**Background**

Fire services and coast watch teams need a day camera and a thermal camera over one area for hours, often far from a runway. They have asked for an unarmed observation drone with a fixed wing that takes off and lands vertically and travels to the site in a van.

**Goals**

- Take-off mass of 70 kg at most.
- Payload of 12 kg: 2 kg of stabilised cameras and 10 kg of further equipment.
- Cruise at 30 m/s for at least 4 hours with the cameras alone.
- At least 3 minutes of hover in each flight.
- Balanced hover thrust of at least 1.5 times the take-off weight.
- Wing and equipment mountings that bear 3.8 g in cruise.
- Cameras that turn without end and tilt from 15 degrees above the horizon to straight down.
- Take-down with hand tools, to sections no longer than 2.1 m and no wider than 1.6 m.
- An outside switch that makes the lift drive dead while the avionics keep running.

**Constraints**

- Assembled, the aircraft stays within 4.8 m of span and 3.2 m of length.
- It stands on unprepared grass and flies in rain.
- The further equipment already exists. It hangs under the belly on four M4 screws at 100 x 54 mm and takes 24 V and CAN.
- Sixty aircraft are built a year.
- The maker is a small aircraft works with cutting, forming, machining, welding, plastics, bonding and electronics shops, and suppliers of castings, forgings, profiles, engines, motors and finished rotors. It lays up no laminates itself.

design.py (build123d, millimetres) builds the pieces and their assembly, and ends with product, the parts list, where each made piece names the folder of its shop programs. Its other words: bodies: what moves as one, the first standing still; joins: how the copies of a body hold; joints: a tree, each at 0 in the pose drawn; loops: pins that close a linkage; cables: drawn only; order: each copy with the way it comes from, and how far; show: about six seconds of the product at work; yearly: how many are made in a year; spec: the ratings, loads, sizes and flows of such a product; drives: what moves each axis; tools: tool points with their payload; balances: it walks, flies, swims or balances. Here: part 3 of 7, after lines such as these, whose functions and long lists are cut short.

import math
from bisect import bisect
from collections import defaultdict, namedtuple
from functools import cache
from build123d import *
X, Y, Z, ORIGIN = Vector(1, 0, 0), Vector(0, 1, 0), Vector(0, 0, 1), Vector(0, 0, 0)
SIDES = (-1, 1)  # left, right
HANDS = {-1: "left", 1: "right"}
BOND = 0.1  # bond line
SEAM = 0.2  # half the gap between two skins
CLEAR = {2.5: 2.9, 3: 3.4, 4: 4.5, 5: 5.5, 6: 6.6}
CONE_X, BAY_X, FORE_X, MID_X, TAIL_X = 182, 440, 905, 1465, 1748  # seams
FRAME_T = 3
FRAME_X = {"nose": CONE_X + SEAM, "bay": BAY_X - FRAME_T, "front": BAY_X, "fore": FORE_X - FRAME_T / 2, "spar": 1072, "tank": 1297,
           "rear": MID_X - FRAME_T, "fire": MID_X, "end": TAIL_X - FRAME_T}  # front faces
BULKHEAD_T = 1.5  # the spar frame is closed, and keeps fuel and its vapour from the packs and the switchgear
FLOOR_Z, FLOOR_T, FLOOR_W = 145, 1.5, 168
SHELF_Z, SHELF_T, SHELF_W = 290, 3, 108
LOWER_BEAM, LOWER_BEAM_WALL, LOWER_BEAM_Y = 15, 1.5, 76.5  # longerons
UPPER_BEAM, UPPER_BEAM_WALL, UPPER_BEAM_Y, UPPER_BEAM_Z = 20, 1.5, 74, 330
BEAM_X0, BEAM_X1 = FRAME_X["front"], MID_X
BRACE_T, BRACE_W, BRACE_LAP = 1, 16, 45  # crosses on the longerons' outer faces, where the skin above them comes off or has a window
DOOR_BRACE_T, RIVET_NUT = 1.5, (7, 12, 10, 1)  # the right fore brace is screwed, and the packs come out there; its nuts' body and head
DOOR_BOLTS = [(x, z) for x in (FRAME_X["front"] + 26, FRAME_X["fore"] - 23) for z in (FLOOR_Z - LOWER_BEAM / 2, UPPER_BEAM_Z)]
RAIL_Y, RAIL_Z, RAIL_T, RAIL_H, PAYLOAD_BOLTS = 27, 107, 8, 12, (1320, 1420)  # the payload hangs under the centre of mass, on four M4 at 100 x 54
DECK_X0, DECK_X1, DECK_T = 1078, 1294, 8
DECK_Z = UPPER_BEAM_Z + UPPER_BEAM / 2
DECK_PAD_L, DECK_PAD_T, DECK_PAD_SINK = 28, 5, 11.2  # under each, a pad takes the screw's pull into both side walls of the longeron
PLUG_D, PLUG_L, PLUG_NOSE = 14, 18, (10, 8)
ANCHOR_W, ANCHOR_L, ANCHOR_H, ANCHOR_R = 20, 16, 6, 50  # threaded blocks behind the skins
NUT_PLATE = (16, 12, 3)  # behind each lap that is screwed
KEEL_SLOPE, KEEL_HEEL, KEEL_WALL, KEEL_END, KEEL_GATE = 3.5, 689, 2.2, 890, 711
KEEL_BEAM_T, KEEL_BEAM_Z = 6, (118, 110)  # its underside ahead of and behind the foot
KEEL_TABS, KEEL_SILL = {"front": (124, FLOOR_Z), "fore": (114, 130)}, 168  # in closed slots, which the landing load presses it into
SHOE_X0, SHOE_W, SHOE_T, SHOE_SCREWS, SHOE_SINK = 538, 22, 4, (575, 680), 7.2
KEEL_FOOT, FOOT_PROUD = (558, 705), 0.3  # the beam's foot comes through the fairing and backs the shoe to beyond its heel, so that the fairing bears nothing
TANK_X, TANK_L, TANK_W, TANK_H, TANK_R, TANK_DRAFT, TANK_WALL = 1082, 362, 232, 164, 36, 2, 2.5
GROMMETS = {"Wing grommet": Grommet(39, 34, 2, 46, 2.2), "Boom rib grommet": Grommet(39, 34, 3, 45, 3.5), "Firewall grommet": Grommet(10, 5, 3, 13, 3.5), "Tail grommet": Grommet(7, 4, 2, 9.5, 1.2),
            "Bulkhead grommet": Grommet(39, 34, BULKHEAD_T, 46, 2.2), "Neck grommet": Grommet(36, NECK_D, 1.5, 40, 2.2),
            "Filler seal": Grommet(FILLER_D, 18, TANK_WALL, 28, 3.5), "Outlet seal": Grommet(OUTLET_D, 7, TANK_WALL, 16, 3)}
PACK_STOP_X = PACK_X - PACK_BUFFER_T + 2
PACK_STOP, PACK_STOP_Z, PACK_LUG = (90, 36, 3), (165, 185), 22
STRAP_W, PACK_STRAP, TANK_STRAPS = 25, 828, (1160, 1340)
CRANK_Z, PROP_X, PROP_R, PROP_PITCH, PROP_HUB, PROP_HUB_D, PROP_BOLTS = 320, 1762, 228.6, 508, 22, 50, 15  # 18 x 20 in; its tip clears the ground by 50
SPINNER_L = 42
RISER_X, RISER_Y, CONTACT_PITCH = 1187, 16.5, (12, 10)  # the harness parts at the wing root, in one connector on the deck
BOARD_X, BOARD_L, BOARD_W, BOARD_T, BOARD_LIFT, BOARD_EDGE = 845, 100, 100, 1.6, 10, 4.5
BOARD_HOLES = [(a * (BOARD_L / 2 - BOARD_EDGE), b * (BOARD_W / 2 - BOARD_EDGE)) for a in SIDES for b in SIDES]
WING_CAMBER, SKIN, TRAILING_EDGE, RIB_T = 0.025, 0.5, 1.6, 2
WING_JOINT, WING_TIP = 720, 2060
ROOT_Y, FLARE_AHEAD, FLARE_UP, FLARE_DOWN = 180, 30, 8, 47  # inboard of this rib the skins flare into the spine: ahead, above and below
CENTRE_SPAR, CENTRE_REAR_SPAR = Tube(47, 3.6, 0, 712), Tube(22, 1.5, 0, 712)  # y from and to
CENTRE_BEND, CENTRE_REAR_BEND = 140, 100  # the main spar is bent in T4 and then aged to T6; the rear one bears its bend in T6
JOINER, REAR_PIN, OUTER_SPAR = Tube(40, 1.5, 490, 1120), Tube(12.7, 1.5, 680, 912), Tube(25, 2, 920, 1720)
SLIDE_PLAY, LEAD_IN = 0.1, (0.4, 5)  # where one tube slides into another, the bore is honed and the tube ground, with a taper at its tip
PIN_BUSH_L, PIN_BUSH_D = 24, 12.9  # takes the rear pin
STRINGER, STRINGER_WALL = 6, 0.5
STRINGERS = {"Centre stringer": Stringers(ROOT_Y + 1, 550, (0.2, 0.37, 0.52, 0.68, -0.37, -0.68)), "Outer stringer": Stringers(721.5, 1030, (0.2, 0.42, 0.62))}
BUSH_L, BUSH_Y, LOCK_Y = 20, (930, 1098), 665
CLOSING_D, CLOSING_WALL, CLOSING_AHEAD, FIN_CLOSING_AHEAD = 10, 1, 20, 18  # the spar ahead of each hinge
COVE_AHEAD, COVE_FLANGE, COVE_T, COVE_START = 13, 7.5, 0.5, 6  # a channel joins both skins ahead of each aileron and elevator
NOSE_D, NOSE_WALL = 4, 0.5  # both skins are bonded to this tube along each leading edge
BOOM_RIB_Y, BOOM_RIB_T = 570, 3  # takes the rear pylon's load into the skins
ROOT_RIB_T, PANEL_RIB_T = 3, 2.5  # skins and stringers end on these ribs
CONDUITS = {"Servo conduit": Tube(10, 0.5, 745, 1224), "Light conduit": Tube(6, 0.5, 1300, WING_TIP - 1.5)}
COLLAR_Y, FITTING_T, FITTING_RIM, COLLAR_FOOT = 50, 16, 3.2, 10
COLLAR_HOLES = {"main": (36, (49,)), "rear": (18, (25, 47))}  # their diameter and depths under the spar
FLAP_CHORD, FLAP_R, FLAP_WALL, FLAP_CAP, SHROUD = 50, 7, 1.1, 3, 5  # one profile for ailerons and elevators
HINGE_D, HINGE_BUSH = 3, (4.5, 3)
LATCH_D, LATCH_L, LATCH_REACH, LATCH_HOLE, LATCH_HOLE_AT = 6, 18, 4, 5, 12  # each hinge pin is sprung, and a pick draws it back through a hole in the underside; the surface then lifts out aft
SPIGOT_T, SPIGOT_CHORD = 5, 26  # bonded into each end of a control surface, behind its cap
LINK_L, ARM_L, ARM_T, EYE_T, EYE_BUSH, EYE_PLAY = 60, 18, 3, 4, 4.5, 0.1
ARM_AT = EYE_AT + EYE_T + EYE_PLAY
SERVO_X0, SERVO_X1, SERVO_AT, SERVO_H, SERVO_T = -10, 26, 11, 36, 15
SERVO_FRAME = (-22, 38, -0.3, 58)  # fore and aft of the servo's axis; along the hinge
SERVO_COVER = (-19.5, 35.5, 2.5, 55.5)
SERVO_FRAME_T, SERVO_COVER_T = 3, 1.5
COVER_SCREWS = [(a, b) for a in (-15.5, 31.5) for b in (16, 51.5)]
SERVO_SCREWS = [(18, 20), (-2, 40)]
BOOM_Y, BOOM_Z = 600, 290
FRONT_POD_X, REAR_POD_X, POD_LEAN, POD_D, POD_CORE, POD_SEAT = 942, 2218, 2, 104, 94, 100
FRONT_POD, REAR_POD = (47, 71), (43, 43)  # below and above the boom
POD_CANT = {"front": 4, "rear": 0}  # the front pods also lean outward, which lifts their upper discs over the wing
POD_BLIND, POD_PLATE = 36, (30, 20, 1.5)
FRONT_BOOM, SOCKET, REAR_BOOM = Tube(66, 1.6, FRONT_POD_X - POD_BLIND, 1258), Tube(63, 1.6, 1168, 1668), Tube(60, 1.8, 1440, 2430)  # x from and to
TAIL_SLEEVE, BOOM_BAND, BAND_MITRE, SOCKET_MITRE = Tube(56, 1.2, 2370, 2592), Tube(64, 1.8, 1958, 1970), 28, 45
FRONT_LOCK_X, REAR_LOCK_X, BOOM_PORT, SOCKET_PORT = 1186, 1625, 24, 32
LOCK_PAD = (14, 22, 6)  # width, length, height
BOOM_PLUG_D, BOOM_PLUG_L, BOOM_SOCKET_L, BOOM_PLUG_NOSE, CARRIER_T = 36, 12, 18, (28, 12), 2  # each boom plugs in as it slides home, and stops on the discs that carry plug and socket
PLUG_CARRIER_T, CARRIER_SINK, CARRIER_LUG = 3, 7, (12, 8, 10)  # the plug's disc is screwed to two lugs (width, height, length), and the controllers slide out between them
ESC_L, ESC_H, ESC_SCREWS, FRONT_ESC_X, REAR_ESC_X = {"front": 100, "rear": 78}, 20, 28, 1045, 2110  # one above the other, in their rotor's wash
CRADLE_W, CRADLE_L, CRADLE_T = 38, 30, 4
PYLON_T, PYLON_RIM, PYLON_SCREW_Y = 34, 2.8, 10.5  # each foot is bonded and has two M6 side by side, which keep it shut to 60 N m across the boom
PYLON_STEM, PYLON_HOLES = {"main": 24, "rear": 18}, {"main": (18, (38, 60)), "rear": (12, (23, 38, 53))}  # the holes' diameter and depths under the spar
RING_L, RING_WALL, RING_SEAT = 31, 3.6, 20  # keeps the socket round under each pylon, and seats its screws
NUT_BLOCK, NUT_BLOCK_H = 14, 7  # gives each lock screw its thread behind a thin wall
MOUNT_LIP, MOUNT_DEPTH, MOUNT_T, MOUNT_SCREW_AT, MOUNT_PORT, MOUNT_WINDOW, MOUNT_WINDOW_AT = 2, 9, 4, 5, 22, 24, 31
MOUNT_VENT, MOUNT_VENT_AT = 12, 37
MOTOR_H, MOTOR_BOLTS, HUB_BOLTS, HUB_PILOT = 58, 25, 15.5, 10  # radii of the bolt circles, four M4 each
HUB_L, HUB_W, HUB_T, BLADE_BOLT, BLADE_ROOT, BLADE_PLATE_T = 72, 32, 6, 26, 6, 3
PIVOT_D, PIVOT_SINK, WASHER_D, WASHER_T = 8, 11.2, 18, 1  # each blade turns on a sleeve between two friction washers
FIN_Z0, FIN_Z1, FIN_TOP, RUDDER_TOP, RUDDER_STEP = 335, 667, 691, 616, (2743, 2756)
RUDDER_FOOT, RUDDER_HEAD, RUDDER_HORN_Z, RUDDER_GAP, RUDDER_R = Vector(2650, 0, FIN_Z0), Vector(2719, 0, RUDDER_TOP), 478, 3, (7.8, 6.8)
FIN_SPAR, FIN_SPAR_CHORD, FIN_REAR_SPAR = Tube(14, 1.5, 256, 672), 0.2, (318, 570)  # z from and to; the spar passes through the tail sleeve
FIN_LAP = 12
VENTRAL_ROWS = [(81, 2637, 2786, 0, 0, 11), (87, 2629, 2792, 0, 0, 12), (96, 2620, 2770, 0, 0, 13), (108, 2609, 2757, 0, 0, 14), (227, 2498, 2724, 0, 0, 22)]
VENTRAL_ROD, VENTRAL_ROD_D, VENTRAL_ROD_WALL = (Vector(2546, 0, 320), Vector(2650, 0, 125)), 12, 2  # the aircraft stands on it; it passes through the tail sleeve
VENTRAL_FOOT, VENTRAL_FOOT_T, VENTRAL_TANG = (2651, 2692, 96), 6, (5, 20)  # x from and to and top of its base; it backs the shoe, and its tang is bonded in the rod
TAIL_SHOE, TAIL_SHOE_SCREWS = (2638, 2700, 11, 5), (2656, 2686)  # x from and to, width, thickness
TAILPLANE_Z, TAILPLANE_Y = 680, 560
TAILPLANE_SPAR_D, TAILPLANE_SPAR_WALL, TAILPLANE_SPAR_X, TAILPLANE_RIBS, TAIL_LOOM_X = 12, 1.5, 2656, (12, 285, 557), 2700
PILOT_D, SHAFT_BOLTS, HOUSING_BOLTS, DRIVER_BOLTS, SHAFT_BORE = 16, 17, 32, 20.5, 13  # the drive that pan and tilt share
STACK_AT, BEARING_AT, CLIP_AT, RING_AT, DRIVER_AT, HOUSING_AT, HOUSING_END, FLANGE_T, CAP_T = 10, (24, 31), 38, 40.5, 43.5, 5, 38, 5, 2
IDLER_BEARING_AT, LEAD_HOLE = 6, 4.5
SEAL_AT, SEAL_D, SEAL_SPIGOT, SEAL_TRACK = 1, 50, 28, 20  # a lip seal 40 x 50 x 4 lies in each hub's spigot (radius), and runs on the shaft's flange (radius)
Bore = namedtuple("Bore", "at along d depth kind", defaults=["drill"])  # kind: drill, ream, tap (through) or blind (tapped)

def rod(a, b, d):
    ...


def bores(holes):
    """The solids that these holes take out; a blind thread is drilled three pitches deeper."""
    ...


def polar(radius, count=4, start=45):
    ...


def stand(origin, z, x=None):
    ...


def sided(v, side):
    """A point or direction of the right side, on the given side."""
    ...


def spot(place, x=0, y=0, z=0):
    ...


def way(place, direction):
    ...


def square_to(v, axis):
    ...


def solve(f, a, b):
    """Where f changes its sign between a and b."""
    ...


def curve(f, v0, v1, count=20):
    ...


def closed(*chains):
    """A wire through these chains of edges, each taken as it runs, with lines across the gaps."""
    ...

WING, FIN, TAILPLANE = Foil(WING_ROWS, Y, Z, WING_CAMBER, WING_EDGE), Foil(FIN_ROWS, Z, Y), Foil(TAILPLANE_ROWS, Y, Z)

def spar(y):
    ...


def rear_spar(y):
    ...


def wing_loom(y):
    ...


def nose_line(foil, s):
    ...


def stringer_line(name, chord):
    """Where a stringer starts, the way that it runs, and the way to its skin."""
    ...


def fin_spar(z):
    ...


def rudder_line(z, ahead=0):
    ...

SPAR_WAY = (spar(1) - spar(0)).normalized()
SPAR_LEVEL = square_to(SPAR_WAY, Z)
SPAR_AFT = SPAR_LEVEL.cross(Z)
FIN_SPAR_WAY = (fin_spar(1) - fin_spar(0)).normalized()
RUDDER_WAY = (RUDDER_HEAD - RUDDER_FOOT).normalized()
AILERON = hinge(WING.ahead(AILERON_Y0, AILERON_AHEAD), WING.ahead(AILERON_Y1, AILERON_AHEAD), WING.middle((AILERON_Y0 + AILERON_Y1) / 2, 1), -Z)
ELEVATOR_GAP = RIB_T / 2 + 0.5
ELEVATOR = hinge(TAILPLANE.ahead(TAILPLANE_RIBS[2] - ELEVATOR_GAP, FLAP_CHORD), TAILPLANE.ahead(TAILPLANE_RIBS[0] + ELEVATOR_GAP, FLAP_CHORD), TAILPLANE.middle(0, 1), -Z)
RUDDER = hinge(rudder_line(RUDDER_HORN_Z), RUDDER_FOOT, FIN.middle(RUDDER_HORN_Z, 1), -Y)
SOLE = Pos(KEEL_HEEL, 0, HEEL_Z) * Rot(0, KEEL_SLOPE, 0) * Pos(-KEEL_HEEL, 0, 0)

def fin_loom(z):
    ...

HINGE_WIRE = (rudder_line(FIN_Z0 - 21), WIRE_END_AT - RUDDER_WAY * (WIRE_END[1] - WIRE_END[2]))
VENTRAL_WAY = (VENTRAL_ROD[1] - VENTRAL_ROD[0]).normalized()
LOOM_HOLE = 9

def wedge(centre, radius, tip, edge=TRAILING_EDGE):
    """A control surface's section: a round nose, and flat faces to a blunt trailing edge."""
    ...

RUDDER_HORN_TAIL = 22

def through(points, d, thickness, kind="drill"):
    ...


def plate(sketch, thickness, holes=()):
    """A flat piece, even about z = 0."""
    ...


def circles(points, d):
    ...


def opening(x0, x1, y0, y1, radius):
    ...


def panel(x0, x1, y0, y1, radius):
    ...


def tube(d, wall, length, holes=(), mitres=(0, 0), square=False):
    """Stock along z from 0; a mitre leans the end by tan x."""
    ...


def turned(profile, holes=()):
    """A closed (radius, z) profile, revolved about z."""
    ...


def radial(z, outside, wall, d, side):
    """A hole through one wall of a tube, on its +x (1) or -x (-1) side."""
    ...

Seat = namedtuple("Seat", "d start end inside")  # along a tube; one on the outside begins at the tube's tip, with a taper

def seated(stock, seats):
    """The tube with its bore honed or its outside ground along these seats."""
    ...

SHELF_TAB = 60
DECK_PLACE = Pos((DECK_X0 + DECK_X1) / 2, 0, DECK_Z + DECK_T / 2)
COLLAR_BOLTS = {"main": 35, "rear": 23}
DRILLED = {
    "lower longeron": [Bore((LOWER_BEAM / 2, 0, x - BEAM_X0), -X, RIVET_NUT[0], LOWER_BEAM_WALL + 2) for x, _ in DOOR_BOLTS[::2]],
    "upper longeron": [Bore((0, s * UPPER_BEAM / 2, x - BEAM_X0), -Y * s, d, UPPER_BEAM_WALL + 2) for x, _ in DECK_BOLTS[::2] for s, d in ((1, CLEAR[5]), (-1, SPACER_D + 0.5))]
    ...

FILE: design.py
def make_upper_longeron():
    return tube(UPPER_BEAM, UPPER_BEAM_WALL, BEAM_X1 - BEAM_X0, DRILLED["upper longeron"], square=True)


def brace(front, rear):
    """A cross between two frames, with a lap on each longeron."""
    x0, x1 = FRAME_X[front] + FRAME_T + 0.5, FRAME_X[rear] - 0.5
    low, high = FLOOR_Z - LOWER_BEAM / 2, UPPER_BEAM_Z
    span, rise = x1 - x0 - BRACE_LAP, high - low
    with BuildSketch() as sketch:
        with Locations(((x0 + x1) / 2, (low + high) / 2)):
            for s in SIDES:
                Rectangle(math.hypot(span, rise), BRACE_W, rotation=s * math.degrees(math.atan2(rise, span)))
            with GridLocations(span, rise, 2, 2):
                Rectangle(BRACE_LAP, LOWER_BEAM)
    return plate(sketch, BRACE_T)


def make_fore_brace():
    return brace("front", "fore")


def make_mid_brace():
    return brace("fore", "spar")


def make_door_brace():
    with BuildSketch() as sketch:
        for a, b in zip(DOOR_BOLTS[:2], DOOR_BOLTS[:1:-1]):
            SlotCenterPoint((Vector(a) + Vector(b)) / 2, b, BRACE_W)
    return plate(sketch, DOOR_BRACE_T, DRILLED["door brace"])


def make_pack_stop():
    with BuildSketch() as sketch:
        with Locations((0, sum(PACK_STOP_Z) / 2)):
            RectangleRounded(*PACK_STOP[:2], 12)
        circles([(0, z) for z in PACK_STOP_Z], CLEAR[3])
    return plate(sketch, PACK_STOP[2])


def make_payload_rail():
    with BuildSketch() as sketch:
        with Locations((FRAME_X["tank"], RAIL_Z)):
            Rectangle(MID_X - BOND - FRAME_X["tank"], RAIL_H, align=Align.MIN)
    return plate(sketch, RAIL_T, DRILLED["payload rail"])


def make_deck_pad():
    with BuildSketch() as sketch:
        RectangleRounded(DECK_PAD_L, UPPER_BEAM, 2)
    with BuildPart() as pad:
        add(plate(sketch, DECK_PAD_T))
        with Locations((0, 0, DECK_PAD_T / 2)):
            CounterSinkHole(CLEAR[5] / 2, DECK_PAD_SINK / 2, counter_sink_angle=90)
    return pad.part


def make_nut_plate():
    with BuildSketch() as sketch:
        RectangleRounded(*NUT_PLATE[:2], 3)
    return plate(sketch, NUT_PLATE[2], DRILLED["nut plate"])


def make_keel_beam():
    x0, x1, lug = FRAME_X["front"], FRAME_X["fore"] + FRAME_T, PACK_STOP_X
    (front, rear), (ahead, behind), top = KEEL_TABS.values(), KEEL_BEAM_Z, PACK_STOP_Z[1] + 8
    toe, heel = (spot(SOLE, x, 0, -FOOT_PROUD) for x in KEEL_FOOT)
    with BuildSketch() as sketch:
        Polygon((x0, front[1]), (x0, front[0]), (x0 + 15, front[0]), (x0 + 40, ahead), (530, ahead), (toe.X, toe.Z), (heel.X, heel.Z), (heel.X, heel.Z + 6), (712, behind), (x1 - 40, behind), (x1 - 15, rear[0]),
                (x1, rear[0]), (x1, rear[1]), (x1 - FRAME_T - BOND, rear[1]), (x1 - FRAME_T - BOND, FLOOR_Z), (lug + PACK_LUG, FLOOR_Z), (lug + PACK_LUG, top), (lug, top), (lug, FLOOR_Z), align=None)
        with BuildSketch(mode=Mode.SUBTRACT) as window:
            Polygon((570, 30), (686, 23), (692, 106), (550, 110), align=None)
            fillet(window.vertices(), 16)
        opening(PACK_STRAP - STRAP_W / 2 - 2, PACK_STRAP + STRAP_W / 2 + 2, FLOOR_Z - LOWER_BEAM - 4, FLOOR_Z - LOWER_BEAM + 3, 3)
        circles([(x, (behind + FLOOR_Z) / 2) for x in range(728, 790, 26)] + [(x, (ahead + FLOOR_Z) / 2 - 2) for x in range(560, 690, 24)], 16)
    return plate(sketch, KEEL_BEAM_T, DRILLED["keel beam"])


def make_shoe():
    with BuildSketch() as sketch:
        with Locations(((SHOE_X0 + KEEL_HEEL + SHOE_W / 2) / 2, 0)):
            SlotOverall(KEEL_HEEL + SHOE_W / 2 - SHOE_X0, SHOE_W)
    with BuildPart() as shoe:
        add(plate(sketch, SHOE_T))
        with Locations(*[(x, 0, SHOE_T / 2) for x in SHOE_SCREWS]):
            CounterSinkHole(CLEAR[3] / 2, SHOE_SINK / 2, counter_sink_angle=90)
    return shoe.part


def make_floor():
    with BuildSketch() as sketch:
        panel(FRAME_X["front"] + FRAME_T + BOND, FRAME_X["spar"] - BOND, -FLOOR_W / 2, FLOOR_W / 2, 1)
        with Locations(*[(x, s * 38) for x in range(494, 1040, 88) for s in SIDES]):
            RectangleRounded(76, 58, 12, mode=Mode.SUBTRACT)
        opening(PACK_STOP_X - 2 * BOND, PACK_STOP_X + PACK_LUG + 2 * BOND, -KEEL_BEAM_T / 2 - BOND, KEEL_BEAM_T / 2 + BOND, 0.1)
    return plate(sketch, FLOOR_T)


def make_tank_floor():
    with BuildSketch() as sketch:
        panel(FRAME_X["spar"] + BULKHEAD_T + BOND, FRAME_X["rear"] - BOND, -FLOOR_W / 2, FLOOR_W / 2, 1)
        circles([(x, s * 36) for x in range(1124, 1430, 72) for s in SIDES], 58)
    return plate(sketch, FLOOR_T)


def make_avionics_shelf():
    x0, x1 = FRAME_X["front"], FRAME_X["spar"] - BOND
    with BuildSketch() as sketch:
        with Locations(((x0 + x1) / 2, 0)):
            Rectangle(x1 - x0, SHELF_W)
        with Locations((x1, 0)):
            Rectangle(2 * BULKHEAD_T, SHELF_TAB)
        circles([(BOARD_X + a, b) for a, b in BOARD_HOLES], CLEAR[3])
        rungs = sorted([x0 + 3, x1 - 3, FRAME_X["fore"] + FRAME_T / 2, *(h.at[0] for h in DRILLED["avionics shelf"]), *(BOARD_X + a for a, _ in BOARD_HOLES)])
        for a, b in zip(rungs, rungs[1:]):  # a rung under each screw and frame
            if b - a > 24:
                opening(a + 6, b - 6, 10 - SHELF_W / 2, SHELF_W / 2 - 10, 5)
    return plate(sketch, SHELF_T, DRILLED["avionics shelf"])


def make_wing_deck():
    with BuildSketch() as sketch:
        RectangleRounded(DECK_X1 - DECK_X0, 2 * UPPER_BEAM_Y + UPPER_BEAM, 8)
        middle = RISER_X - DECK_PLACE.position.X
        opening(middle - 26, middle + 26, -31, 31, 5)
        opening(-90, middle - 36, -31, 31, 10)
        opening(middle + 36, 94, -31, 31, 10)
        for s in SIDES:
            opening(-80, 80, s * 88 - 20, s * 88 + 20, 10)
    return plate(sketch, DECK_T, DRILLED["wing deck"])


def threaded_block(radius, width, length, height, holes):
    """Its round back lies against the inside of a skin or tube."""
    drop = radius - math.sqrt(radius ** 2 - (width / 2) ** 2)
    with BuildSketch() as sketch:
        with BuildLine():
            ThreePointArc((-width / 2, -drop), (0, 0), (width / 2, -drop))
            Polyline((width / 2, -drop), (width / 2, -height), (-width / 2, -height), (-width / 2, -drop))
        make_face()
    return plate(sketch, length, holes)


def make_anchor():
    return threaded_block(ANCHOR_R, ANCHOR_W, ANCHOR_L, ANCHOR_H, DRILLED["anchor"])


def make_boom_nut_block():
    return threaded_block(REAR_BOOM.d / 2 - REAR_BOOM.wall - BOND, NUT_BLOCK, NUT_BLOCK, NUT_BLOCK_H, DRILLED["nut block"])


def make_joiner_nut_block():
    return threaded_block(JOINER.d / 2 - JOINER.wall - BOND, NUT_BLOCK, NUT_BLOCK, NUT_BLOCK_H, DRILLED["nut block"])


def tank_body(wall):
    with BuildPart() as body:
        with BuildSketch():
            RectangleRounded(TANK_L - 2 * wall, TANK_W - 2 * wall, TANK_R + 8 - wall)
        extrude(amount=TANK_H / 2 - wall, taper=TANK_DRAFT)
        fillet(body.edges().group_by(Axis.Z)[-1], TANK_R - wall)
        mirror(about=Plane.XY)
    return body.part


def make_fuel_tank():
    outside, inside = tank_body(0), tank_body(TANK_WALL)
    with BuildPart() as tank:
        add(outside)
        add(inside, mode=Mode.SUBTRACT)
        add(bores(DRILLED["tank"]), mode=Mode.SUBTRACT)
    return tank.part


def make_power_board():
    with BuildPart() as board:
        with BuildSketch():
            Rectangle(BOARD_L, BOARD_W)
            circles(BOARD_HOLES, 3.2)
        extrude(amount=BOARD_T)
    return board.part


# ---------------------------------------------------------------- Wing structure
def along_spar(t):
    return round((t.end - t.start) / SPAR_WAY.Y)


SPAR_UP = square_to(Z, SPAR_WAY)
DRILLED["centre spar"] = [Bore(sided(spar(LOCK_Y) - spar(0) - SPAR_UP * (CENTRE_SPAR.d / 2), s), sided(SPAR_UP, s), CLEAR[4], CENTRE_SPAR.wall + 2) for s in SIDES]
DRILLED["joiner"] = [radial((LOCK_Y - JOINER.start) / SPAR_WAY.Y, JOINER.d, JOINER.wall, CLEAR[4], -1)]
SEATS = {"joiner": [Seat(JOINER.d - SLIDE_PLAY, 0, round((CENTRE_SPAR.end - JOINER.start) / SPAR_WAY.Y) + 3, False)]}


HONED_L = round((CENTRE_SPAR.end - JOINER.start) / SPAR_WAY.Y) + 6


def swept_spar(t, radius, holes=()):
    """One tube from tip to tip of the centre wing, bent at the middle."""
    left, length = sided(SPAR_WAY, -1), along_spar(t)
    with BuildPart() as part:
        with BuildLine() as path:
            FilletPolyline(left * length, ORIGIN, SPAR_WAY * length, radius=radius)
        with BuildSketch(Plane(left * length, z_dir=left)):
            Circle(t.d / 2)
            Circle(t.d / 2 - t.wall, mode=Mode.SUBTRACT)
        sweep(path=path.line)
        if holes:
            add(bores(holes), mode=Mode.SUBTRACT)
    return part.part


def make_centre_spar():
    ends = [sided(SPAR_WAY, s) * along_spar(CENTRE_SPAR) for s in SIDES]
    return swept_spar(CENTRE_SPAR, CENTRE_BEND, DRILLED["centre spar"] + [Bore(end, -end, JOINER.d, HONED_L) for end in ends])


def make_centre_rear_spar():
    return swept_spar(CENTRE_REAR_SPAR, CENTRE_REAR_BEND)


def make_joiner():
    return seated(tube(JOINER.d, JOINER.wall, along_spar(JOINER), DRILLED["joiner"]), SEATS["joiner"])


def make_rear_pin():
    return tube(REAR_PIN.d, REAR_PIN.wall, along_spar(REAR_PIN))


def make_outer_spar():
    return tube(OUTER_SPAR.d, OUTER_SPAR.wall, along_spar(OUTER_SPAR))


def make_centre_stringer():
    return tube(STRINGER, STRINGER_WALL, STRINGERS["Centre stringer"].length, square=True)


def make_outer_stringer():
    return tube(STRINGER, STRINGER_WALL, STRINGERS["Outer stringer"].length, square=True)


AILERON_SPAR_L = AILERON.length + 16


def make_aileron_spar():
    return tube(CLOSING_D, CLOSING_WALL, AILERON_SPAR_L)


NOSE_TUBES = {name: (nose_line(foil, a), nose_line(foil, b)) for name, foil, a, b in (
    ("Centre nose tube", WING, ROOT_Y + 4, WING_JOINT - 4), ("Outer nose tube", WING, WING_JOINT + 4, WING_TIP - 4),
    ("Tailplane nose tube", TAILPLANE, 4 - TAILPLANE_Y, TAILPLANE_Y - 4), ("Fin nose tube", FIN, FIN_Z0 + FIN_LAP + 3, FIN_Z1 - FIN_LAP - 3))}
NOSE_L = {name: round((b - a).length) for name, (a, b) in NOSE_TUBES.items()}


def make_centre_nose_tube():
    return tube(NOSE_D, NOSE_WALL, NOSE_L["Centre nose tube"])


def make_outer_nose_tube():
    return tube(NOSE_D, NOSE_WALL, NOSE_L["Outer nose tube"])


def make_tailplane_nose_tube():
    return tube(NOSE_D, NOSE_WALL, NOSE_L["Tailplane nose tube"])


def make_fin_nose_tube():
    return tube(NOSE_D, NOSE_WALL, NOSE_L["Fin nose tube"])


def bush_profile(bore, outside, length, lead_in=0.5):
    r1, r2 = bore / 2, outside / 2
    return [(r1, 0.5), (r1 + 0.5, 0), (r2 - 0.5, 0), (r2, 0.5), (r2, length - 0.5), (r2 - 0.5, length), (r1 + lead_in, length), (r1, length - lead_in)]


PROFILES = {"spar bush": bush_profile(OUTER_SPAR.d + 2 * BOND, JOINER.d - 2 * (JOINER.wall + BOND), BUSH_L),
            "pin bush": bush_profile(PIN_BUSH_D, CENTRE_REAR_SPAR.d - 2 * (CENTRE_REAR_SPAR.wall + BOND), PIN_BUSH_L, 1.5)}


def make_pin_bush():
    return turned(PROFILES["pin bush"])


def make_spar_bush():
    return turned(PROFILES["spar bush"])


FITTING_BORE = {"main": CENTRE_SPAR.d + 0.5, "rear": CENTRE_REAR_SPAR.d + 0.5}
FITTING_LINE = {"main": spar, "rear": rear_spar}
COLLAR_DROP = {k: line(COLLAR_Y).Z - DECK_Z - DECK_T for k, line in FITTING_LINE.items()}
CRADLE_TOP = BOOM_Z + SOCKET.d / 2 + CRADLE_T
PYLON_DROP = {k: line(BOOM_Y).Z - CRADLE_TOP for k, line in FITTING_LINE.items()}
DRILLED |= {f"{k} collar": [Bore((s * COLLAR_BOLTS[k], COLLAR_FOOT - COLLAR_DROP[k], 0), -Y, CLEAR[6], COLLAR_FOOT + 3) for s in SIDES] for k in FITTING_LINE}
PYLON_BORE = {k: d + 0.3 for k, d in FITTING_BORE.items()}
DRILLED |= {f"{hand} {k} pylon": [Bore((s * side * PYLON_SCREW_Y * SPAR_AFT.Y, -PYLON_DROP[k], -s * PYLON_SCREW_Y * SPAR_AFT.X), Y, 6, 12, "blind") for s in SIDES]
            + through([(0, -depth) for depth in depths], d, PYLON_T) for k, (d, depths) in PYLON_HOLES.items() for side, hand in HANDS.items()}
DRILLED["cradle"] = [Bore((s * PYLON_SCREW_Y, SOCKET.d / 2 + CRADLE_T, 0), -Y, CLEAR[6], CRADLE_T + 5) for s in SIDES]
RING_R, KEY_HOLE = SOCKET.d / 2 - SOCKET.wall - BOND, 11
DRILLED["boom ring"] = [Bore((k * PYLON_SCREW_Y, s * RING_R, 0), -Y * s, d, RING_R - RING_SEAT + 2) for s, d in ((1, CLEAR[6]), (-1, KEY_HOLE)) for k in SIDES]


def collar(key):
    """Holds a spar on the wing deck."""
    r, drop, half = FITTING_BORE[key] / 2 + FITTING_RIM, COLLAR_DROP[key], COLLAR_BOLTS[key] + 7
    with BuildSketch() as sketch:
        Circle(r)
        Rectangle(2 * r, drop, align=(Align.CENTER, Align.MAX))
        with Locations((0, COLLAR_FOOT / 2 - drop)):
            Rectangle(2 * half, COLLAR_FOOT)
        fillet([v for v in sketch.vertices() if abs(v.Y - COLLAR_FOOT + drop) < 0.01 and abs(v.X) < half - 1], 2.6)
        Circle(FITTING_BORE[key] / 2, mode=Mode.SUBTRACT)
        circles([(0, -depth) for depth in COLLAR_HOLES[key][1]], COLLAR_HOLES[key][0])
    return plate(sketch, FITTING_T, DRILLED[f"{key} collar"])


def pylon(key, hand):
    """Hangs a boom from a spar. It stands square to the spar and its screws square to the boom, so left and right differ."""
    r, drop = PYLON_BORE[key] / 2 + PYLON_RIM, PYLON_DROP[key]
    with BuildSketch() as sketch:
        Circle(r)
        Rectangle(PYLON_STEM[key], drop, align=(Align.CENTER, Align.MAX))
        fillet([v for v in sketch.vertices() if -r < v.Y < -1], 6)
        Circle(PYLON_BORE[key] / 2, mode=Mode.SUBTRACT)
    return plate(sketch, PYLON_T, DRILLED[f"{hand} {key} pylon"])


def make_main_collar():
    return collar("main")


def make_rear_collar():
    return collar("rear")


def make_left_main_pylon():
    return pylon("main", "left")


def make_right_main_pylon():
    return pylon("main", "right")


def make_left_rear_pylon():
    return pylon("rear", "left")


def make_right_rear_pylon():
    return pylon("rear", "right")


def make_boom_cradle():
    with BuildSketch() as sketch:
        Rectangle(CRADLE_W, SOCKET.d / 2 + CRADLE_T, align=(Align.CENTER, Align.MIN))
        Circle(SOCKET.d / 2 + 0.05, mode=Mode.SUBTRACT)
    return plate(sketch, CRADLE_L, DRILLED["cradle"])


def make_boom_ring():
    with BuildSketch() as sketch:
        Circle(RING_R - RING_WALL)
        with Locations((0, RING_SEAT)):
            Rectangle(2 * RING_R, RING_R, align=(Align.CENTER, Align.MIN), mode=Mode.SUBTRACT)
    with BuildSketch() as section:
        Circle(RING_R)
        add(sketch.sketch, mode=Mode.SUBTRACT)
    return plate(section, RING_L, DRILLED["boom ring"])


Rib = namedtuple("Rib", "foil plane passes windows hinged end port thickness", defaults=[(), False, None, None, RIB_T])  # passes: (point, direction, diameter) of each tube; port: (point, direction, grommet)


def level_plane(at, normal):
    return Plane(at, x_dir=square_to(X, normal), z_dir=normal)


def hinge_plane(h, at):
    return Plane(h.at + h.along * at, x_dir=h.aft, z_dir=h.along)


def wing_rib(plane, main, rear=0, loom=0, closing=False, grommet=None, **more):
    passes = [(spar(0), SPAR_WAY, main), (rear_spar(0), SPAR_WAY, rear), (wing_loom(0), SPAR_WAY, loom),
              (AILERON.at - AILERON.aft * CLOSING_AHEAD, AILERON.along, CLOSING_D * closing)]
    return Rib(WING, plane, [p for p in passes if p[2]], port=grommet and (wing_loom(0), SPAR_WAY, grommet), **more)


def tailplane_rib(y, **more):
    passes = [(Vector(x, 0, TAILPLANE_Z), Y, d) for x, d in ((TAILPLANE_SPAR_X, TAILPLANE_SPAR_D), (ELEVATOR.at.X - CLOSING_AHEAD, CLOSING_D))]
    return Rib(TAILPLANE, level_plane(Vector(ELEVATOR.at.X, y, TAILPLANE_Z), Y), passes, port=(Vector(TAIL_LOOM_X, 0, TAILPLANE_Z), Y, "Tail grommet"), **more)


JOINT_RIBS = (WING_JOINT - 20, WING_JOINT + 3)

SERVO_WAY, LIGHT_WAY = (t.d for t in CONDUITS.values())
RIBS = {
    "Root rib": wing_rib(level_plane(spar(ROOT_Y + BOND + ROOT_RIB_T / 2), Y), CENTRE_SPAR.d, CENTRE_REAR_SPAR.d, grommet="Boom rib grommet", windows=((0.12, 34), (0.625, 27), (0.76, 20)),
                         thickness=ROOT_RIB_T),
    "Centre rib": wing_rib(level_plane(spar(380), SPAR_LEVEL), CENTRE_SPAR.d, CENTRE_REAR_SPAR.d, grommet="Wing grommet", windows=((0.12, 30), (0.625, 22), (0.76, 18))),
    "Boom rib": wing_rib(level_plane(spar(BOOM_RIB_Y), Y), CENTRE_SPAR.d, CENTRE_REAR_SPAR.d, grommet="Boom rib grommet", windows=((0.08, 24), (0.165, 28), (0.645, 16), (0.76, 16)), thickness=BOOM_RIB_T),
    "Joint rib": wing_rib(level_plane(spar(JOINT_RIBS[0]), Y), CENTRE_SPAR.d, CENTRE_REAR_SPAR.d, PLUG_D, windows=((0.12, 28), (0.74, 16))),
    "Panel rib": wing_rib(level_plane(spar(JOINT_RIBS[1]), Y), JOINER.d, REAR_PIN.d, PLUG_D, windows=((0.12, 28), (0.72, 18)), thickness=PANEL_RIB_T),
    "Bush rib": wing_rib(level_plane(spar(900), SPAR_LEVEL), JOINER.d, REAR_PIN.d, SERVO_WAY, windows=((0.13, 24), (0.75, 14))),
    "Joiner rib": wing_rib(level_plane(spar(1080), SPAR_LEVEL), JOINER.d, loom=SERVO_WAY, windows=((0.13, 20), (0.7, 16))),
    "Inner hinge rib": wing_rib(hinge_plane(AILERON, -ELEVATOR_GAP), OUTER_SPAR.d, loom=SERVO_WAY, closing=True, windows=((0.13, 18),), hinged=True),
    "Aileron rib": wing_rib(hinge_plane(AILERON, 250), OUTER_SPAR.d, loom=LIGHT_WAY, closing=True, windows=((0.13, 14),), end=-COVE_AHEAD),
    "Spar end rib": wing_rib(hinge_plane(AILERON, 470), OUTER_SPAR.d, loom=LIGHT_WAY, closing=True, end=-COVE_AHEAD),
    "Outer hinge rib": wing_rib(hinge_plane(AILERON, AILERON.length + ELEVATOR_GAP), 0, loom=LIGHT_WAY, closing=True, windows=((0.3, 14),), hinged=True),
    "Tip rib": wing_rib(level_plane(spar(WING_TIP - BOND - RIB_T / 2), Y), 0, loom=LIGHT_WAY, windows=((0.3, 10),)),
    "Tailplane hinge rib": tailplane_rib(TAILPLANE_RIBS[2], hinged=True),
    "Tailplane rib": tailplane_rib(TAILPLANE_RIBS[1], end=-COVE_AHEAD),
    "Fin rib": Rib(FIN, hinge_plane(RUDDER, -ELEVATOR_GAP), [(fin_spar(0), FIN_SPAR_WAY, FIN_SPAR.d), (rudder_line(0, FIN_CLOSING_AHEAD), RUDDER_WAY, CLOSING_D)],
                   end=-RUDDER_R[0] - 2, port=(fin_loom(0), RUDDER_WAY, "Tail grommet")),
}
DRILLED |= {name.lower(): through([(0, 0)], HINGE_BUSH[0], RIB_T, "ream") for name, r in RIBS.items() if r.hinged}


def meeting(plane, point, direction):
    """Where a line meets the plane, in the plane's coordinates."""
    return plane.to_local_coords(point + direction * ((plane.origin - point).dot(plane.z_dir) / direction.dot(plane.z_dir)))


def passage(plane, point, direction, d, thickness):
    """The slot by which a tube goes slantwise through a square-cut plate."""
    at = meeting(plane, point, direction)
    slant = math.acos(min(abs(direction.dot(plane.z_dir)), 1))
    length = d / math.cos(slant) + thickness * math.tan(slant)
    with Locations((at.X, at.Y)):
        if length - d > 0.1:
            SlotOverall(length + 2 * BOND, d + 2 * BOND, mode=Mode.SUBTRACT)
        else:
            Circle(d / 2 + BOND, mode=Mode.SUBTRACT)


def stringer_notches(plane, thickness):
    """A notch for each stringer that crosses a wing rib, open toward its skin."""
    for name, stringers in STRINGERS.items():
        for chord in stringers.chords:
            start, along, outward = stringer_line(name, chord)
            if -5 < (plane.origin - start).dot(plane.z_dir) / along.dot(plane.z_dir) < stringers.length + 5:
                at, slant = meeting(plane, start, along), math.acos(abs(along.dot(plane.z_dir)))
                lean = math.degrees(math.atan2(outward.dot(plane.y_dir), outward.dot(plane.x_dir)))
                with Locations(Pos(at.X, at.Y) * Rot(0, 0, lean) * Pos(-(STRINGER + BOND) / 2, 0)):
                    Rectangle(2 * STRINGER, STRINGER / math.cos(slant) + thickness * math.tan(slant) + 2 * BOND, align=(Align.MIN, Align.CENTER), mode=Mode.SUBTRACT)


def rib(name):
    r = RIBS[name]

    def edge(v):
        return r.foil.crossing(r.plane, v, SKIN + BOND, r.thickness)

    if r.end is None:
        last = [s * solve(lambda v: (edge(v) - edge(-v)).length - 4, 0.6, 0.99) for s in SIDES]
    else:
        last = [s * solve(lambda v: edge(s * v).X - r.end, 0.5, 0.99) for s in SIDES]
    first = [s * solve(lambda v: edge(s * v).X - edge(0).X - NOSE_D - 1.5, 0, 0.4) for s in SIDES]  # ends behind the nose tube
    with BuildSketch() as sketch:
        add(Face(closed([curve(edge, last[0], first[0])], [curve(edge, first[1], last[1])])))
        for point, direction, d in r.passes:
            passage(r.plane, point, direction, d, r.thickness)
        if r.port:
            circles([meeting(r.plane, *r.port[:2])], GROMMETS[r.port[2]].hole)
        if r.foil is WING:
            stringer_notches(r.plane, r.thickness)
        for u, d in r.windows:
            centre = (edge(math.sqrt(u)) + edge(-math.sqrt(u))) / 2
            circles([(centre.X, centre.Y)], d)
    return plate(sketch, r.thickness, DRILLED.get(name.lower(), ()))


def make_root_rib():
    return rib("Root rib")


def make_centre_rib():
    return rib("Centre rib")


def make_boom_rib():
    return rib("Boom rib")


def make_joint_rib():
    return rib("Joint rib")


def make_panel_rib():
    return rib("Panel rib")


def make_bush_rib():
    return rib("Bush rib")


def make_joiner_rib():
    return rib("Joiner rib")


def make_inner_hinge_rib():
    return rib("Inner hinge rib")


def make_aileron_rib():
    return rib("Aileron rib")


def make_spar_end_rib():
    return rib("Spar end rib")


def make_outer_hinge_rib():
    return rib("Outer hinge rib")


def make_tip_rib():
    return rib("Tip rib")


def make_tailplane_hinge_rib():
    return rib("Tailplane hinge rib")


def make_tailplane_rib():
    return rib("Tailplane rib")


def make_fin_rib():
    return rib("Fin rib")


# ---------------------------------------------------------------- Tail structure, control surfaces and servo mounts
TAILPLANE_SPAR_L = 2 * TAILPLANE_Y - SEAM
FIN_SPAR_L = round((FIN_SPAR.end - FIN_SPAR.start) / FIN_SPAR_WAY.Z) - 1
FIN_REAR_SPAR_L = round((FIN_REAR_SPAR[1] - FIN_REAR_SPAR[0]) / RUDDER_WAY.Z)
VENTRAL_ROD_L, HINGE_WIRE_L = (round((b - a).length) - 1 for a, b in (VENTRAL_ROD, HINGE_WIRE))


def make_tailplane_spar():
    return tube(TAILPLANE_SPAR_D, TAILPLANE_SPAR_WALL, TAILPLANE_SPAR_L)


def make_elevator_spar():
    return tube(CLOSING_D, CLOSING_WALL, TAILPLANE_SPAR_L)


def make_fin_spar():
    return tube(FIN_SPAR.d, FIN_SPAR.wall, FIN_SPAR_L)


def make_fin_rear_spar():
    return tube(CLOSING_D, CLOSING_WALL, FIN_REAR_SPAR_L)


DRILLED["ventral foot"] = [Bore((x, VENTRAL_ROWS[0][0], 0), Y, 3, 10, "blind") for x in TAIL_SHOE_SCREWS]
DRILLED["tail shoe"] = through([(x, 0) for x in TAIL_SHOE_SCREWS], CLEAR[3], TAIL_SHOE[3])


def make_ventral_rod():
    return tube(VENTRAL_ROD_D, VENTRAL_ROD_WALL, VENTRAL_ROD_L)


def make_ventral_foot():
    (x0, x1, base), (width, length), sole = VENTRAL_FOOT, VENTRAL_TANG, VENTRAL_ROWS[0][0]
    shoulder, across = VENTRAL_ROD[0] + VENTRAL_WAY * (VENTRAL_ROD_L + 0.5 + BOND), VENTRAL_WAY.cross(Y)
    steps_up = [(VENTRAL_ROD_D / 2, 0), (width / 2, 0), (width / 2, length)]
    head = [shoulder + across * (s * side) - VENTRAL_WAY * up for s in (1, -1) for side, up in steps_up[::s]]
    with BuildSketch() as sketch:
        Polygon((x0, base), (x0, sole), (x1, sole), (x1, base), *[(p.X, p.Z) for p in head], align=None)
    return plate(sketch, VENTRAL_FOOT_T, DRILLED["ventral foot"])


def make_tail_shoe():
    x0, x1, width, thickness = TAIL_SHOE
    with BuildSketch() as sketch:
        with Locations(((x0 + x1) / 2, 0)):
            SlotOverall(x1 - x0, width)
    with BuildPart() as shoe:
        add(plate(sketch, thickness))
        with Locations(*[(x, 0, thickness / 2) for x in TAIL_SHOE_SCREWS]):
            CounterSinkHole(CLEAR[3] / 2, SHOE_SINK / 2, counter_sink_angle=90)
    return shoe.part


def make_hinge_wire():
    return tube(HINGE_D, 0, HINGE_WIRE_L)


def flap_outline():
    add(Face(wedge(ORIGIN, FLAP_R, X * FLAP_CHORD)))


DRILLED |= {name: [Bore((0, FLAP_R, s * (h.length / 2 - LATCH_HOLE_AT)), -Y, LATCH_HOLE, FLAP_WALL + 1.5) for s in SIDES] for name, h in (("aileron", AILERON), ("elevator", ELEVATOR))}


def flap(h, holes):
    """A length of the hollow profile that ailerons and elevators share."""
    r, end = FLAP_R - FLAP_WALL, FLAP_CHORD - 10
    with BuildPart() as part:
        with BuildSketch():
            flap_outline()
            add(Face(wedge(ORIGIN, r, X * end)), mode=Mode.SUBTRACT)
        extrude(amount=h.length / 2 - FLAP_CAP - BOND / 2, both=True)
        add(bores(holes), mode=Mode.SUBTRACT)
    return part.part


def make_aileron():
    return flap(AILERON, DRILLED["aileron"])


def make_elevator():
    return flap(ELEVATOR, DRILLED["elevator"])


Cove = namedtuple("Cove", "at along aft length heights lean")  # at: the middle of its web's front face; heights: of the web at each end; lean: of its flanges, degrees


def cove(foil, h):
    def between_skins(along, ahead):
        plane = hinge_plane(h, along)
        a, b = (plane.from_local_coords(foil.crossing(plane, s * solve(lambda v: foil.crossing(plane, s * v, SKIN + BOND).X + ahead, 0.5, 0.99), SKIN + 1.6 * BOND)) for s in SIDES)
        return (a + b) / 2, (a - b).length

    web = COVE_AHEAD - 1.6 * BOND
    (start, first), (end, last) = (between_skins(along, web) for along in (COVE_START, h.length - 1))
    (middle, high), (mouth, low) = (between_skins(h.length / 2, ahead) for ahead in (web, web - COVE_FLANGE))
    along = (end - start).normalized()
    return Cove(start, along, square_to(mouth - middle, along), round((end - start).length), (round(first, 1), round(last, 1)), round(math.degrees(math.atan2(high - low, 2 * COVE_FLANGE))))


COVES = {"Aileron cove": cove(WING, AILERON), "Elevator cove": cove(TAILPLANE, ELEVATOR)}


def channel(c):
    """Its web lies on x = 0, and its flanges point aft."""
    lean = math.radians(c.lean)
    run, inward = Vector(math.cos(lean), -math.sin(lean)), Vector(-math.sin(lean), -math.cos(lean)) * COVE_T
    with BuildPart() as part:
        for z, height in zip((0, c.length), c.heights):
            heel = Vector(0, height / 2)
            half = [heel, heel + run * COVE_FLANGE, heel + run * COVE_FLANGE + inward, heel + inward + run * (COVE_T * (1 + math.sin(lean)) / math.cos(lean))]
            with BuildSketch(Plane.XY.offset(z)) as section:
                Polygon(*[sided(p, -1) for p in half], *half[::-1], align=None)
                fillet(section.vertices().group_by(Axis.X)[1], COVE_T)
                fillet(section.vertices().group_by(Axis.X)[0], 2 * COVE_T)
        loft(ruled=True)
    return part.part


def make_aileron_cove():
    return channel(COVES["Aileron cove"])


def make_elevator_cove():
    return channel(COVES["Elevator cove"])


def make_flap_spigot():
    with BuildSketch() as sketch:
        add(Face(wedge(ORIGIN, FLAP_R - FLAP_WALL - BOND, X * (FLAP_CHORD - 12))))
        split(bisect_by=Plane.YZ.offset(SPIGOT_CHORD), keep=Keep.BOTTOM)
    return plate(sketch, SPIGOT_T, DRILLED["flap spigot"])


def horn_arm():
    with Locations((0, ARM_L / 2)):
        SlotCenterToCenter(ARM_L, 8, rotation=90)


DRILLED["end cap"] = through([(0, 0)], LATCH_D + BOND, FLAP_CAP)
DRILLED["flap spigot"] = through([(0, 0)], LATCH_D + BOND, SPIGOT_T)
DRILLED["horn cap"] = DRILLED["end cap"] + through([(0, ARM_L)], 3, FLAP_CAP, "tap")
DRILLED["rudder horn"] = through([(0, 0)], HINGE_D + 0.2, FLAP_CAP) + DRILLED["horn cap"][1:]
DRILLED["servo frame"] = through(COVER_SCREWS, 3, SERVO_FRAME_T, "tap")


def make_end_cap():
    with BuildSketch() as sketch:
        flap_outline()
    return plate(sketch, FLAP_CAP, DRILLED["end cap"])


def make_horn_cap():
    with BuildSketch() as sketch:
        flap_outline()
        horn_arm()
    return plate(sketch, FLAP_CAP, DRILLED["horn cap"])


def make_rudder_horn():
    with BuildSketch() as sketch:
        Circle(6.5)
        Polygon((0, -6.5), (RUDDER_HORN_TAIL, -4.6), (RUDDER_HORN_TAIL, 4.6), (0, 6.5), align=None)
        horn_arm()
    return plate(sketch, FLAP_CAP, DRILLED["rudder horn"])


def make_servo_frame():
    with BuildSketch() as sketch:
        panel(*SERVO_FRAME, 2)
        opening(SERVO_X0 - 1.5, SERVO_X1 + 1.5, ARM_AT - 1.5, SERVO_AT + SERVO_H + 1, 1)
    return plate(sketch, SERVO_FRAME_T, DRILLED["servo frame"])


def make_servo_cover():
    with BuildSketch() as sketch:
        panel(*SERVO_COVER, 2)
        opening(-11.5, 11.5, ARM_AT - 0.6, ARM_AT + ARM_T + 0.6, 1)
        circles(COVER_SCREWS + SERVO_SCREWS, CLEAR[3])
    return plate(sketch, SERVO_COVER_T)


# ---------------------------------------------------------------- Booms and pods; a tube's x is up
def pod_ports(t, pod_x, cant=0):
    """Ports for the motor leads above and below, and a hole each side for the pod's pins."""
    z, across = pod_x - t.start, way(Rot(0, 0, cant), Y)
    return [radial(z, t.d, t.wall, BOOM_PORT, s) for s in SIDES] + [Bore(across * (s * t.d / 2) + Z * z, -across * s, 4.1, t.wall + 2) for s in SIDES]


def esc_holes(t, x):
    return [radial(x + s * ESC_SCREWS - t.start, t.d, t.wall, CLEAR[3], level) for s in SIDES for level in SIDES]


def through_sleeve(point, way, d, walls):
    """Along this line of the tail, from the top of the tail sleeve through one wall or both."""
    way = way * -math.copysign(1, way.Z)
    top = point + way * ((BOOM_Z + TAIL_SLEEVE.d / 2 + d / 2 - point.Z) / way.Z)
    return Bore((top.Z - BOOM_Z, 0, top.X - TAIL_SLEEVE.start), (way.Z, 0, way.X), d, round((d + (TAIL_SLEEVE.d if walls > 1 else 4)) / -way.Z))


PYLON_X = [line(BOOM_Y).X for line in FITTING_LINE.values()]
DRILLED |= {f"{hand} front boom": pod_ports(FRONT_BOOM, FRONT_POD_X, -side * POD_CANT["front"]) + esc_holes(FRONT_BOOM, FRONT_ESC_X)
            + [radial(FRONT_LOCK_X - FRONT_BOOM.start, FRONT_BOOM.d, FRONT_BOOM.wall, CLEAR[4], -1)] for side, hand in HANDS.items()}
DRILLED["rear boom"] = pod_ports(REAR_BOOM, REAR_POD_X) + esc_holes(REAR_BOOM, REAR_ESC_X) + [radial(REAR_LOCK_X - REAR_BOOM.start, REAR_BOOM.d, REAR_BOOM.wall, CLEAR[4], s) for s in SIDES]
DRILLED["boom socket"] = [radial(x - SOCKET.start, SOCKET.d, SOCKET.wall, d, side) for x, d, side in [
    (FRONT_LOCK_X, CLEAR[4], -1), (REAR_LOCK_X, CLEAR[4], 1), (REAR_LOCK_X, CLEAR[4], -1), (wing_loom(BOOM_Y).X, SOCKET_PORT, 1)]]
DRILLED["boom socket"] += [Bore((side * SOCKET.d / 2, k * PYLON_SCREW_Y, x - SOCKET.start), -X * side, d, 8) for x in PYLON_X for k in SIDES for d, side in ((CLEAR[6], 1), (KEY_HOLE, -1))]
DRILLED["tail sleeve"] = [through_sleeve(fin_spar(0), FIN_SPAR_WAY, FIN_SPAR.d + 0.25, 2), through_sleeve(VENTRAL_ROD[0], VENTRAL_WAY, VENTRAL_ROD_D + 2 * BOND, 2),
                          through_sleeve(fin_loom(0), RUDDER_WAY, LOOM_HOLE, 1)]
DRILLED["lock pad"] = [Bore((0, -FRONT_BOOM.d / 2 - LOCK_PAD[2], 0), Y, CLEAR[4], LOCK_PAD[2] + 2)]
SEATS |= {f"{hand} front boom": [Seat(SOCKET.d, SOCKET.start - PLUG_CARRIER_T - 0.5 - FRONT_BOOM.start, FRONT_BOOM.end - FRONT_BOOM.start, True)] for hand in HANDS.values()}
SEATS |= {"boom socket": [Seat(SOCKET.d - SLIDE_PLAY, 0, FRONT_BOOM.end - SOCKET.start + 1, False), Seat(REAR_BOOM.d, REAR_BOOM.start - SOCKET.start, SOCKET.end - SOCKET.start + SOCKET.d / 2, True)],
          "rear boom": [Seat(REAR_BOOM.d - SLIDE_PLAY, 0, SOCKET.end + SOCKET.d / 2 + 1 - REAR_BOOM.start, False)]}


def boom(t, name=None, mitres=(0, 0)):
    return seated(tube(t.d, t.wall, t.end - t.start, DRILLED.get(name, ()), mitres), SEATS.get(name, ()))


def make_left_front_boom():
    return boom(FRONT_BOOM, "left front boom")


def make_right_front_boom():
    return boom(FRONT_BOOM, "right front boom")


def make_boom_socket():
    return boom(SOCKET, "boom socket", (0, SOCKET_MITRE))


def make_rear_boom():
    return boom(REAR_BOOM, "rear boom")


def make_boom_band():
    return boom(BOOM_BAND, mitres=(BAND_MITRE, BAND_MITRE))


def make_tail_sleeve():
    return boom(TAIL_SLEEVE, "tail sleeve")


def carrier(bore, thickness):
    """Lies across a tube, and holds a boom's plug or socket."""
    with BuildSketch() as sketch:
        Circle(bore / 2 - BOND)
        Circle(BOOM_PLUG_D / 2 + BOND, mode=Mode.SUBTRACT)
    return plate(sketch, thickness)


def carrier_screws(t):
    return [(s * (t.d / 2 - t.wall - (BOND + CARRIER_LUG[1]) / 2), 0) for s in SIDES]


DRILLED |= {f"{end} plug carrier": through(carrier_screws(t), CLEAR[3], PLUG_CARRIER_T) for end, t in (("front", FRONT_BOOM), ("rear", REAR_BOOM))}
DRILLED["carrier lug"] = through([(0, -CARRIER_LUG[1] / 2)], 3, CARRIER_LUG[2], "tap")


def plug_carrier(bore, t):
    with BuildPart() as disc:
        add(carrier(bore, PLUG_CARRIER_T))
        with Locations(*[(x, y, PLUG_CARRIER_T / 2) for x, y in carrier_screws(t)]):
            CounterSinkHole(CLEAR[3] / 2, CARRIER_SINK / 2, counter_sink_angle=90)
    return disc.part


def make_carrier_lug():
    width, height, length = CARRIER_LUG
    return threaded_block(REAR_BOOM.d / 2 - REAR_BOOM.wall - BOND, width, length, height, DRILLED["carrier lug"])


def make_front_plug_carrier():
    return plug_carrier(SOCKET.d, FRONT_BOOM)


def make_rear_plug_carrier():
    return plug_carrier(REAR_BOOM.d - 2 * REAR_BOOM.wall, REAR_BOOM)


def make_socket_carrier():
    return carrier(SOCKET.d - 2 * SOCKET.wall, CARRIER_T)


def make_lock_pad():
    """Seats the front boom's lock screw."""
    width, length, height = LOCK_PAD
    with BuildSketch() as sketch:
        Rectangle(width, FRONT_BOOM.d / 2 + height, align=(Align.CENTER, Align.MAX))
        Circle(FRONT_BOOM.d / 2 + 0.05, mode=Mode.SUBTRACT)
    return plate(sketch, length, DRILLED["lock pad"])


def make_pod_plate():
    """Lies on each side of a front pod, under the head of its pin; z points outward."""
    with BuildPart() as cover:
        with BuildSketch(Plane.XY.offset(POD_PLATE[2])):
            RectangleRounded(*POD_PLATE[:2], 6)
            Circle(CLEAR[4] / 2, mode=Mode.SUBTRACT)
        extrude(amount=-10)
        add(rod((0, -20, -POD_D / 2), (0, 20, -POD_D / 2), POD_D + BOND), mode=Mode.SUBTRACT)
    return cover.part


POD_TURN = Rot(0, -POD_LEAN, 0)
POD_BOOM = way(POD_TURN.inverse(), X)  # the boom's axis, as the leaning pod sees it
POD_PLAY = 0.2


def pod_profile(heights, t):
    low, high, core, r, seat = -heights[0], heights[1], t.d / 2 + 3.5, POD_D / 2, POD_SEAT / 2
    return [(seat + 0.5, low), (r - 0.5, low), (r, low + 0.5), (r, high - 0.5), (r - 0.5, high), (seat + 0.5, high), (seat, high - 0.5), (seat, core),
            (POD_CORE / 2, core), (POD_CORE / 2, -core), (seat, -core), (seat, low + 0.5)]


def pod_holes(heights):
    rim = [Bore((x, y, z), (-x, -y, 0), CLEAR[3], 5) for z in (MOUNT_SCREW_AT - heights[0], heights[1] - MOUNT_SCREW_AT) for x, y in polar(POD_D / 2)]
    return rim + [Bore((0, s * POD_D / 2, 0), -Y * s, 4, (POD_D - POD_CORE) / 2 + 3, "tap") for s in SIDES]


PROFILES |= {"front pod": pod_profile(FRONT_POD, FRONT_BOOM), "rear pod": pod_profile(REAR_POD, REAR_BOOM)}
DRILLED |= {"front pod": pod_holes(FRONT_POD), "rear pod": pod_holes(REAR_POD)}
SPIGOT_R, SPIGOT_END = POD_SEAT / 2 - 0.04, -MOUNT_LIP - MOUNT_DEPTH
PROFILES["motor mount"] = [(MOUNT_PORT / 2, 0), (POD_D / 2 - 0.5, 0), (POD_D / 2, -0.5), (POD_D / 2, -MOUNT_LIP), (SPIGOT_R, -MOUNT_LIP), (SPIGOT_R, SPIGOT_END + 0.5), (SPIGOT_R - 0.5, SPIGOT_END),
                           (SPIGOT_R - 5, SPIGOT_END), (SPIGOT_R - 5, -MOUNT_T), (MOUNT_PORT / 2, -MOUNT_T)]
DRILLED["motor mount"] = ([Bore((x, y, 0), -Z, CLEAR[4], MOUNT_T + 2) for x, y in polar(MOTOR_BOLTS)] + [Bore((x, y, 0), -Z, MOUNT_WINDOW, MOUNT_T + 1) for x, y in polar(MOUNT_WINDOW_AT, start=0)]
                          + [Bore((x, y, 0), -Z, MOUNT_VENT, MOUNT_T + 1) for x, y in polar(MOUNT_VENT_AT)]
                          + [Bore((x, y, -MOUNT_LIP - MOUNT_SCREW_AT), (-x, -y, 0), 3, 7, "tap") for x, y in polar(POD_SEAT / 2)])
BLADE_BOLTS = [(s * BLADE_BOLT, 0) for s in SIDES]
PIVOT_HOLES = [Bore((x, y, -HUB_T / 2), Z, 5.1, HUB_T + 1) for x, y in BLADE_BOLTS]  # countersunk on the motor's side
DRILLED["rotor hub"] = through(polar(HUB_BOLTS), CLEAR[4], HUB_T) + through([(0, 0)], HUB_PILOT + 0.02, HUB_T, "ream")
DRILLED["blade plate"] = through(BLADE_BOLTS, 5.1, BLADE_PLATE_T)


def pod(name, t, start):
    body = turned(PROFILES[name], DRILLED[name])
    with BuildPart() as part:
        add(body)
        add(rod(POD_BOOM * start, POD_BOOM * POD_D, t.d + POD_PLAY), mode=Mode.SUBTRACT)
    return part.part


def make_front_pod():
    return pod("front pod", FRONT_BOOM, -POD_BLIND - BOND)


def make_rear_pod():
    return pod("rear pod", REAR_BOOM, -POD_D)


def make_motor_mount():
    return turned(PROFILES["motor mount"], DRILLED["motor mount"])


def make_rotor_hub():
    with BuildSketch() as sketch:
        SlotOverall(HUB_L, HUB_W)
    with BuildPart() as hub:
        add(plate(sketch, HUB_T, DRILLED["rotor hub"]))
        with Locations(*[stand(h.at, -Z) for h in PIVOT_HOLES]):
            CounterSinkHole(PIVOT_HOLES[0].d / 2, PIVOT_SINK / 2, counter_sink_angle=90)
    return hub.part


def make_blade_plate():
    """Ties both blade bolts together, so that each is in double shear; its waist lets a key reach the hub's screws."""
    with BuildSketch() as sketch:
        Rectangle(2 * BLADE_BOLT, 12)
        with Locations(*BLADE_BOLTS):
            Circle(WASHER_D / 2)
    return plate(sketch, BLADE_PLATE_T, DRILLED["blade plate"])


SPINNER_SEAT = 20
PROFILES["spinner"] = [(PROP_BOLTS + 6, 0), (PROP_HUB_D / 2, 0), (PROP_HUB_D / 2, 6), (7, SPINNER_L), (5, SPINNER_L), (5, SPINNER_SEAT), (CLEAR[5] / 2, SPINNER_SEAT), (CLEAR[5] / 2, 7), (PROP_BOLTS + 6, 7)]
SPINNER_R = 48  # of its flank


def make_spinner():
    p = PROFILES["spinner"]
    with BuildPart() as part:
        with BuildSketch(Plane.XZ):
            with BuildLine():
                Polyline(*p[3:], *p[:3])
                RadiusArc(p[2], p[3], -SPINNER_R)
            make_face()
        revolve(axis=Axis.Z)
    return part.part


# ---------------------------------------------------------------- Turret
SEAT, LIP = 10.004, 14.5  # radii: 20 k5 for bearings 6804, and the lip behind their outer rings
CLIP_GROOVE = (9.5, 1.3)  # radius and width, DIN 471

SHAFT_FLANGE = [(SHAFT_BORE / 2, -2), (PILOT_D / 2 - 0.5, -2), (PILOT_D / 2 - 0.02, -1.5), (PILOT_D / 2 - 0.02, 0), (SEAL_TRACK, 0), (SEAL_TRACK, 4)]
PROFILES["gimbal shaft"] = [*SHAFT_FLANGE, (14, 4), (14, STACK_AT), (12.985, STACK_AT), (12.985, STACK_AT + 7.5), (12.5, STACK_AT + 8), (11.5, STACK_AT + 8), (11.5, BEARING_AT[0]),
                            (SEAT, BEARING_AT[0]), (SEAT, CLIP_AT), (CLIP_GROOVE[0], CLIP_AT), (CLIP_GROOVE[0], CLIP_AT + CLIP_GROOVE[1]), (SEAT, CLIP_AT + CLIP_GROOVE[1]),
                            (SEAT, 42.5), (9.5, 43), (SHAFT_BORE / 2, 43)]
PROFILES["idler stub"] = [*SHAFT_FLANGE, (11.5, 4), (11.5, IDLER_BEARING_AT), (SEAT, IDLER_BEARING_AT), (SEAT, 13.5), (9.5, 14), (SHAFT_BORE / 2, 14)]
BEARING_SEAT = 15.99  # 32 N7, for a 6804
HOUSING_FLANGE = [(SEAL_D / 2 + 0.5, SEAL_AT), (SEAL_SPIGOT - 0.5, SEAL_AT), (SEAL_SPIGOT, SEAL_AT + 0.5), (SEAL_SPIGOT, HOUSING_AT), (36, HOUSING_AT), (36, HOUSING_AT + FLANGE_T)]
SEAL_SEAT = SEAL_D / 2 + 0.025
LIP_AT = BEARING_AT[0] - 1.5  # the turret hangs on this lip; the bearings go in from above, and a cap shuts them in
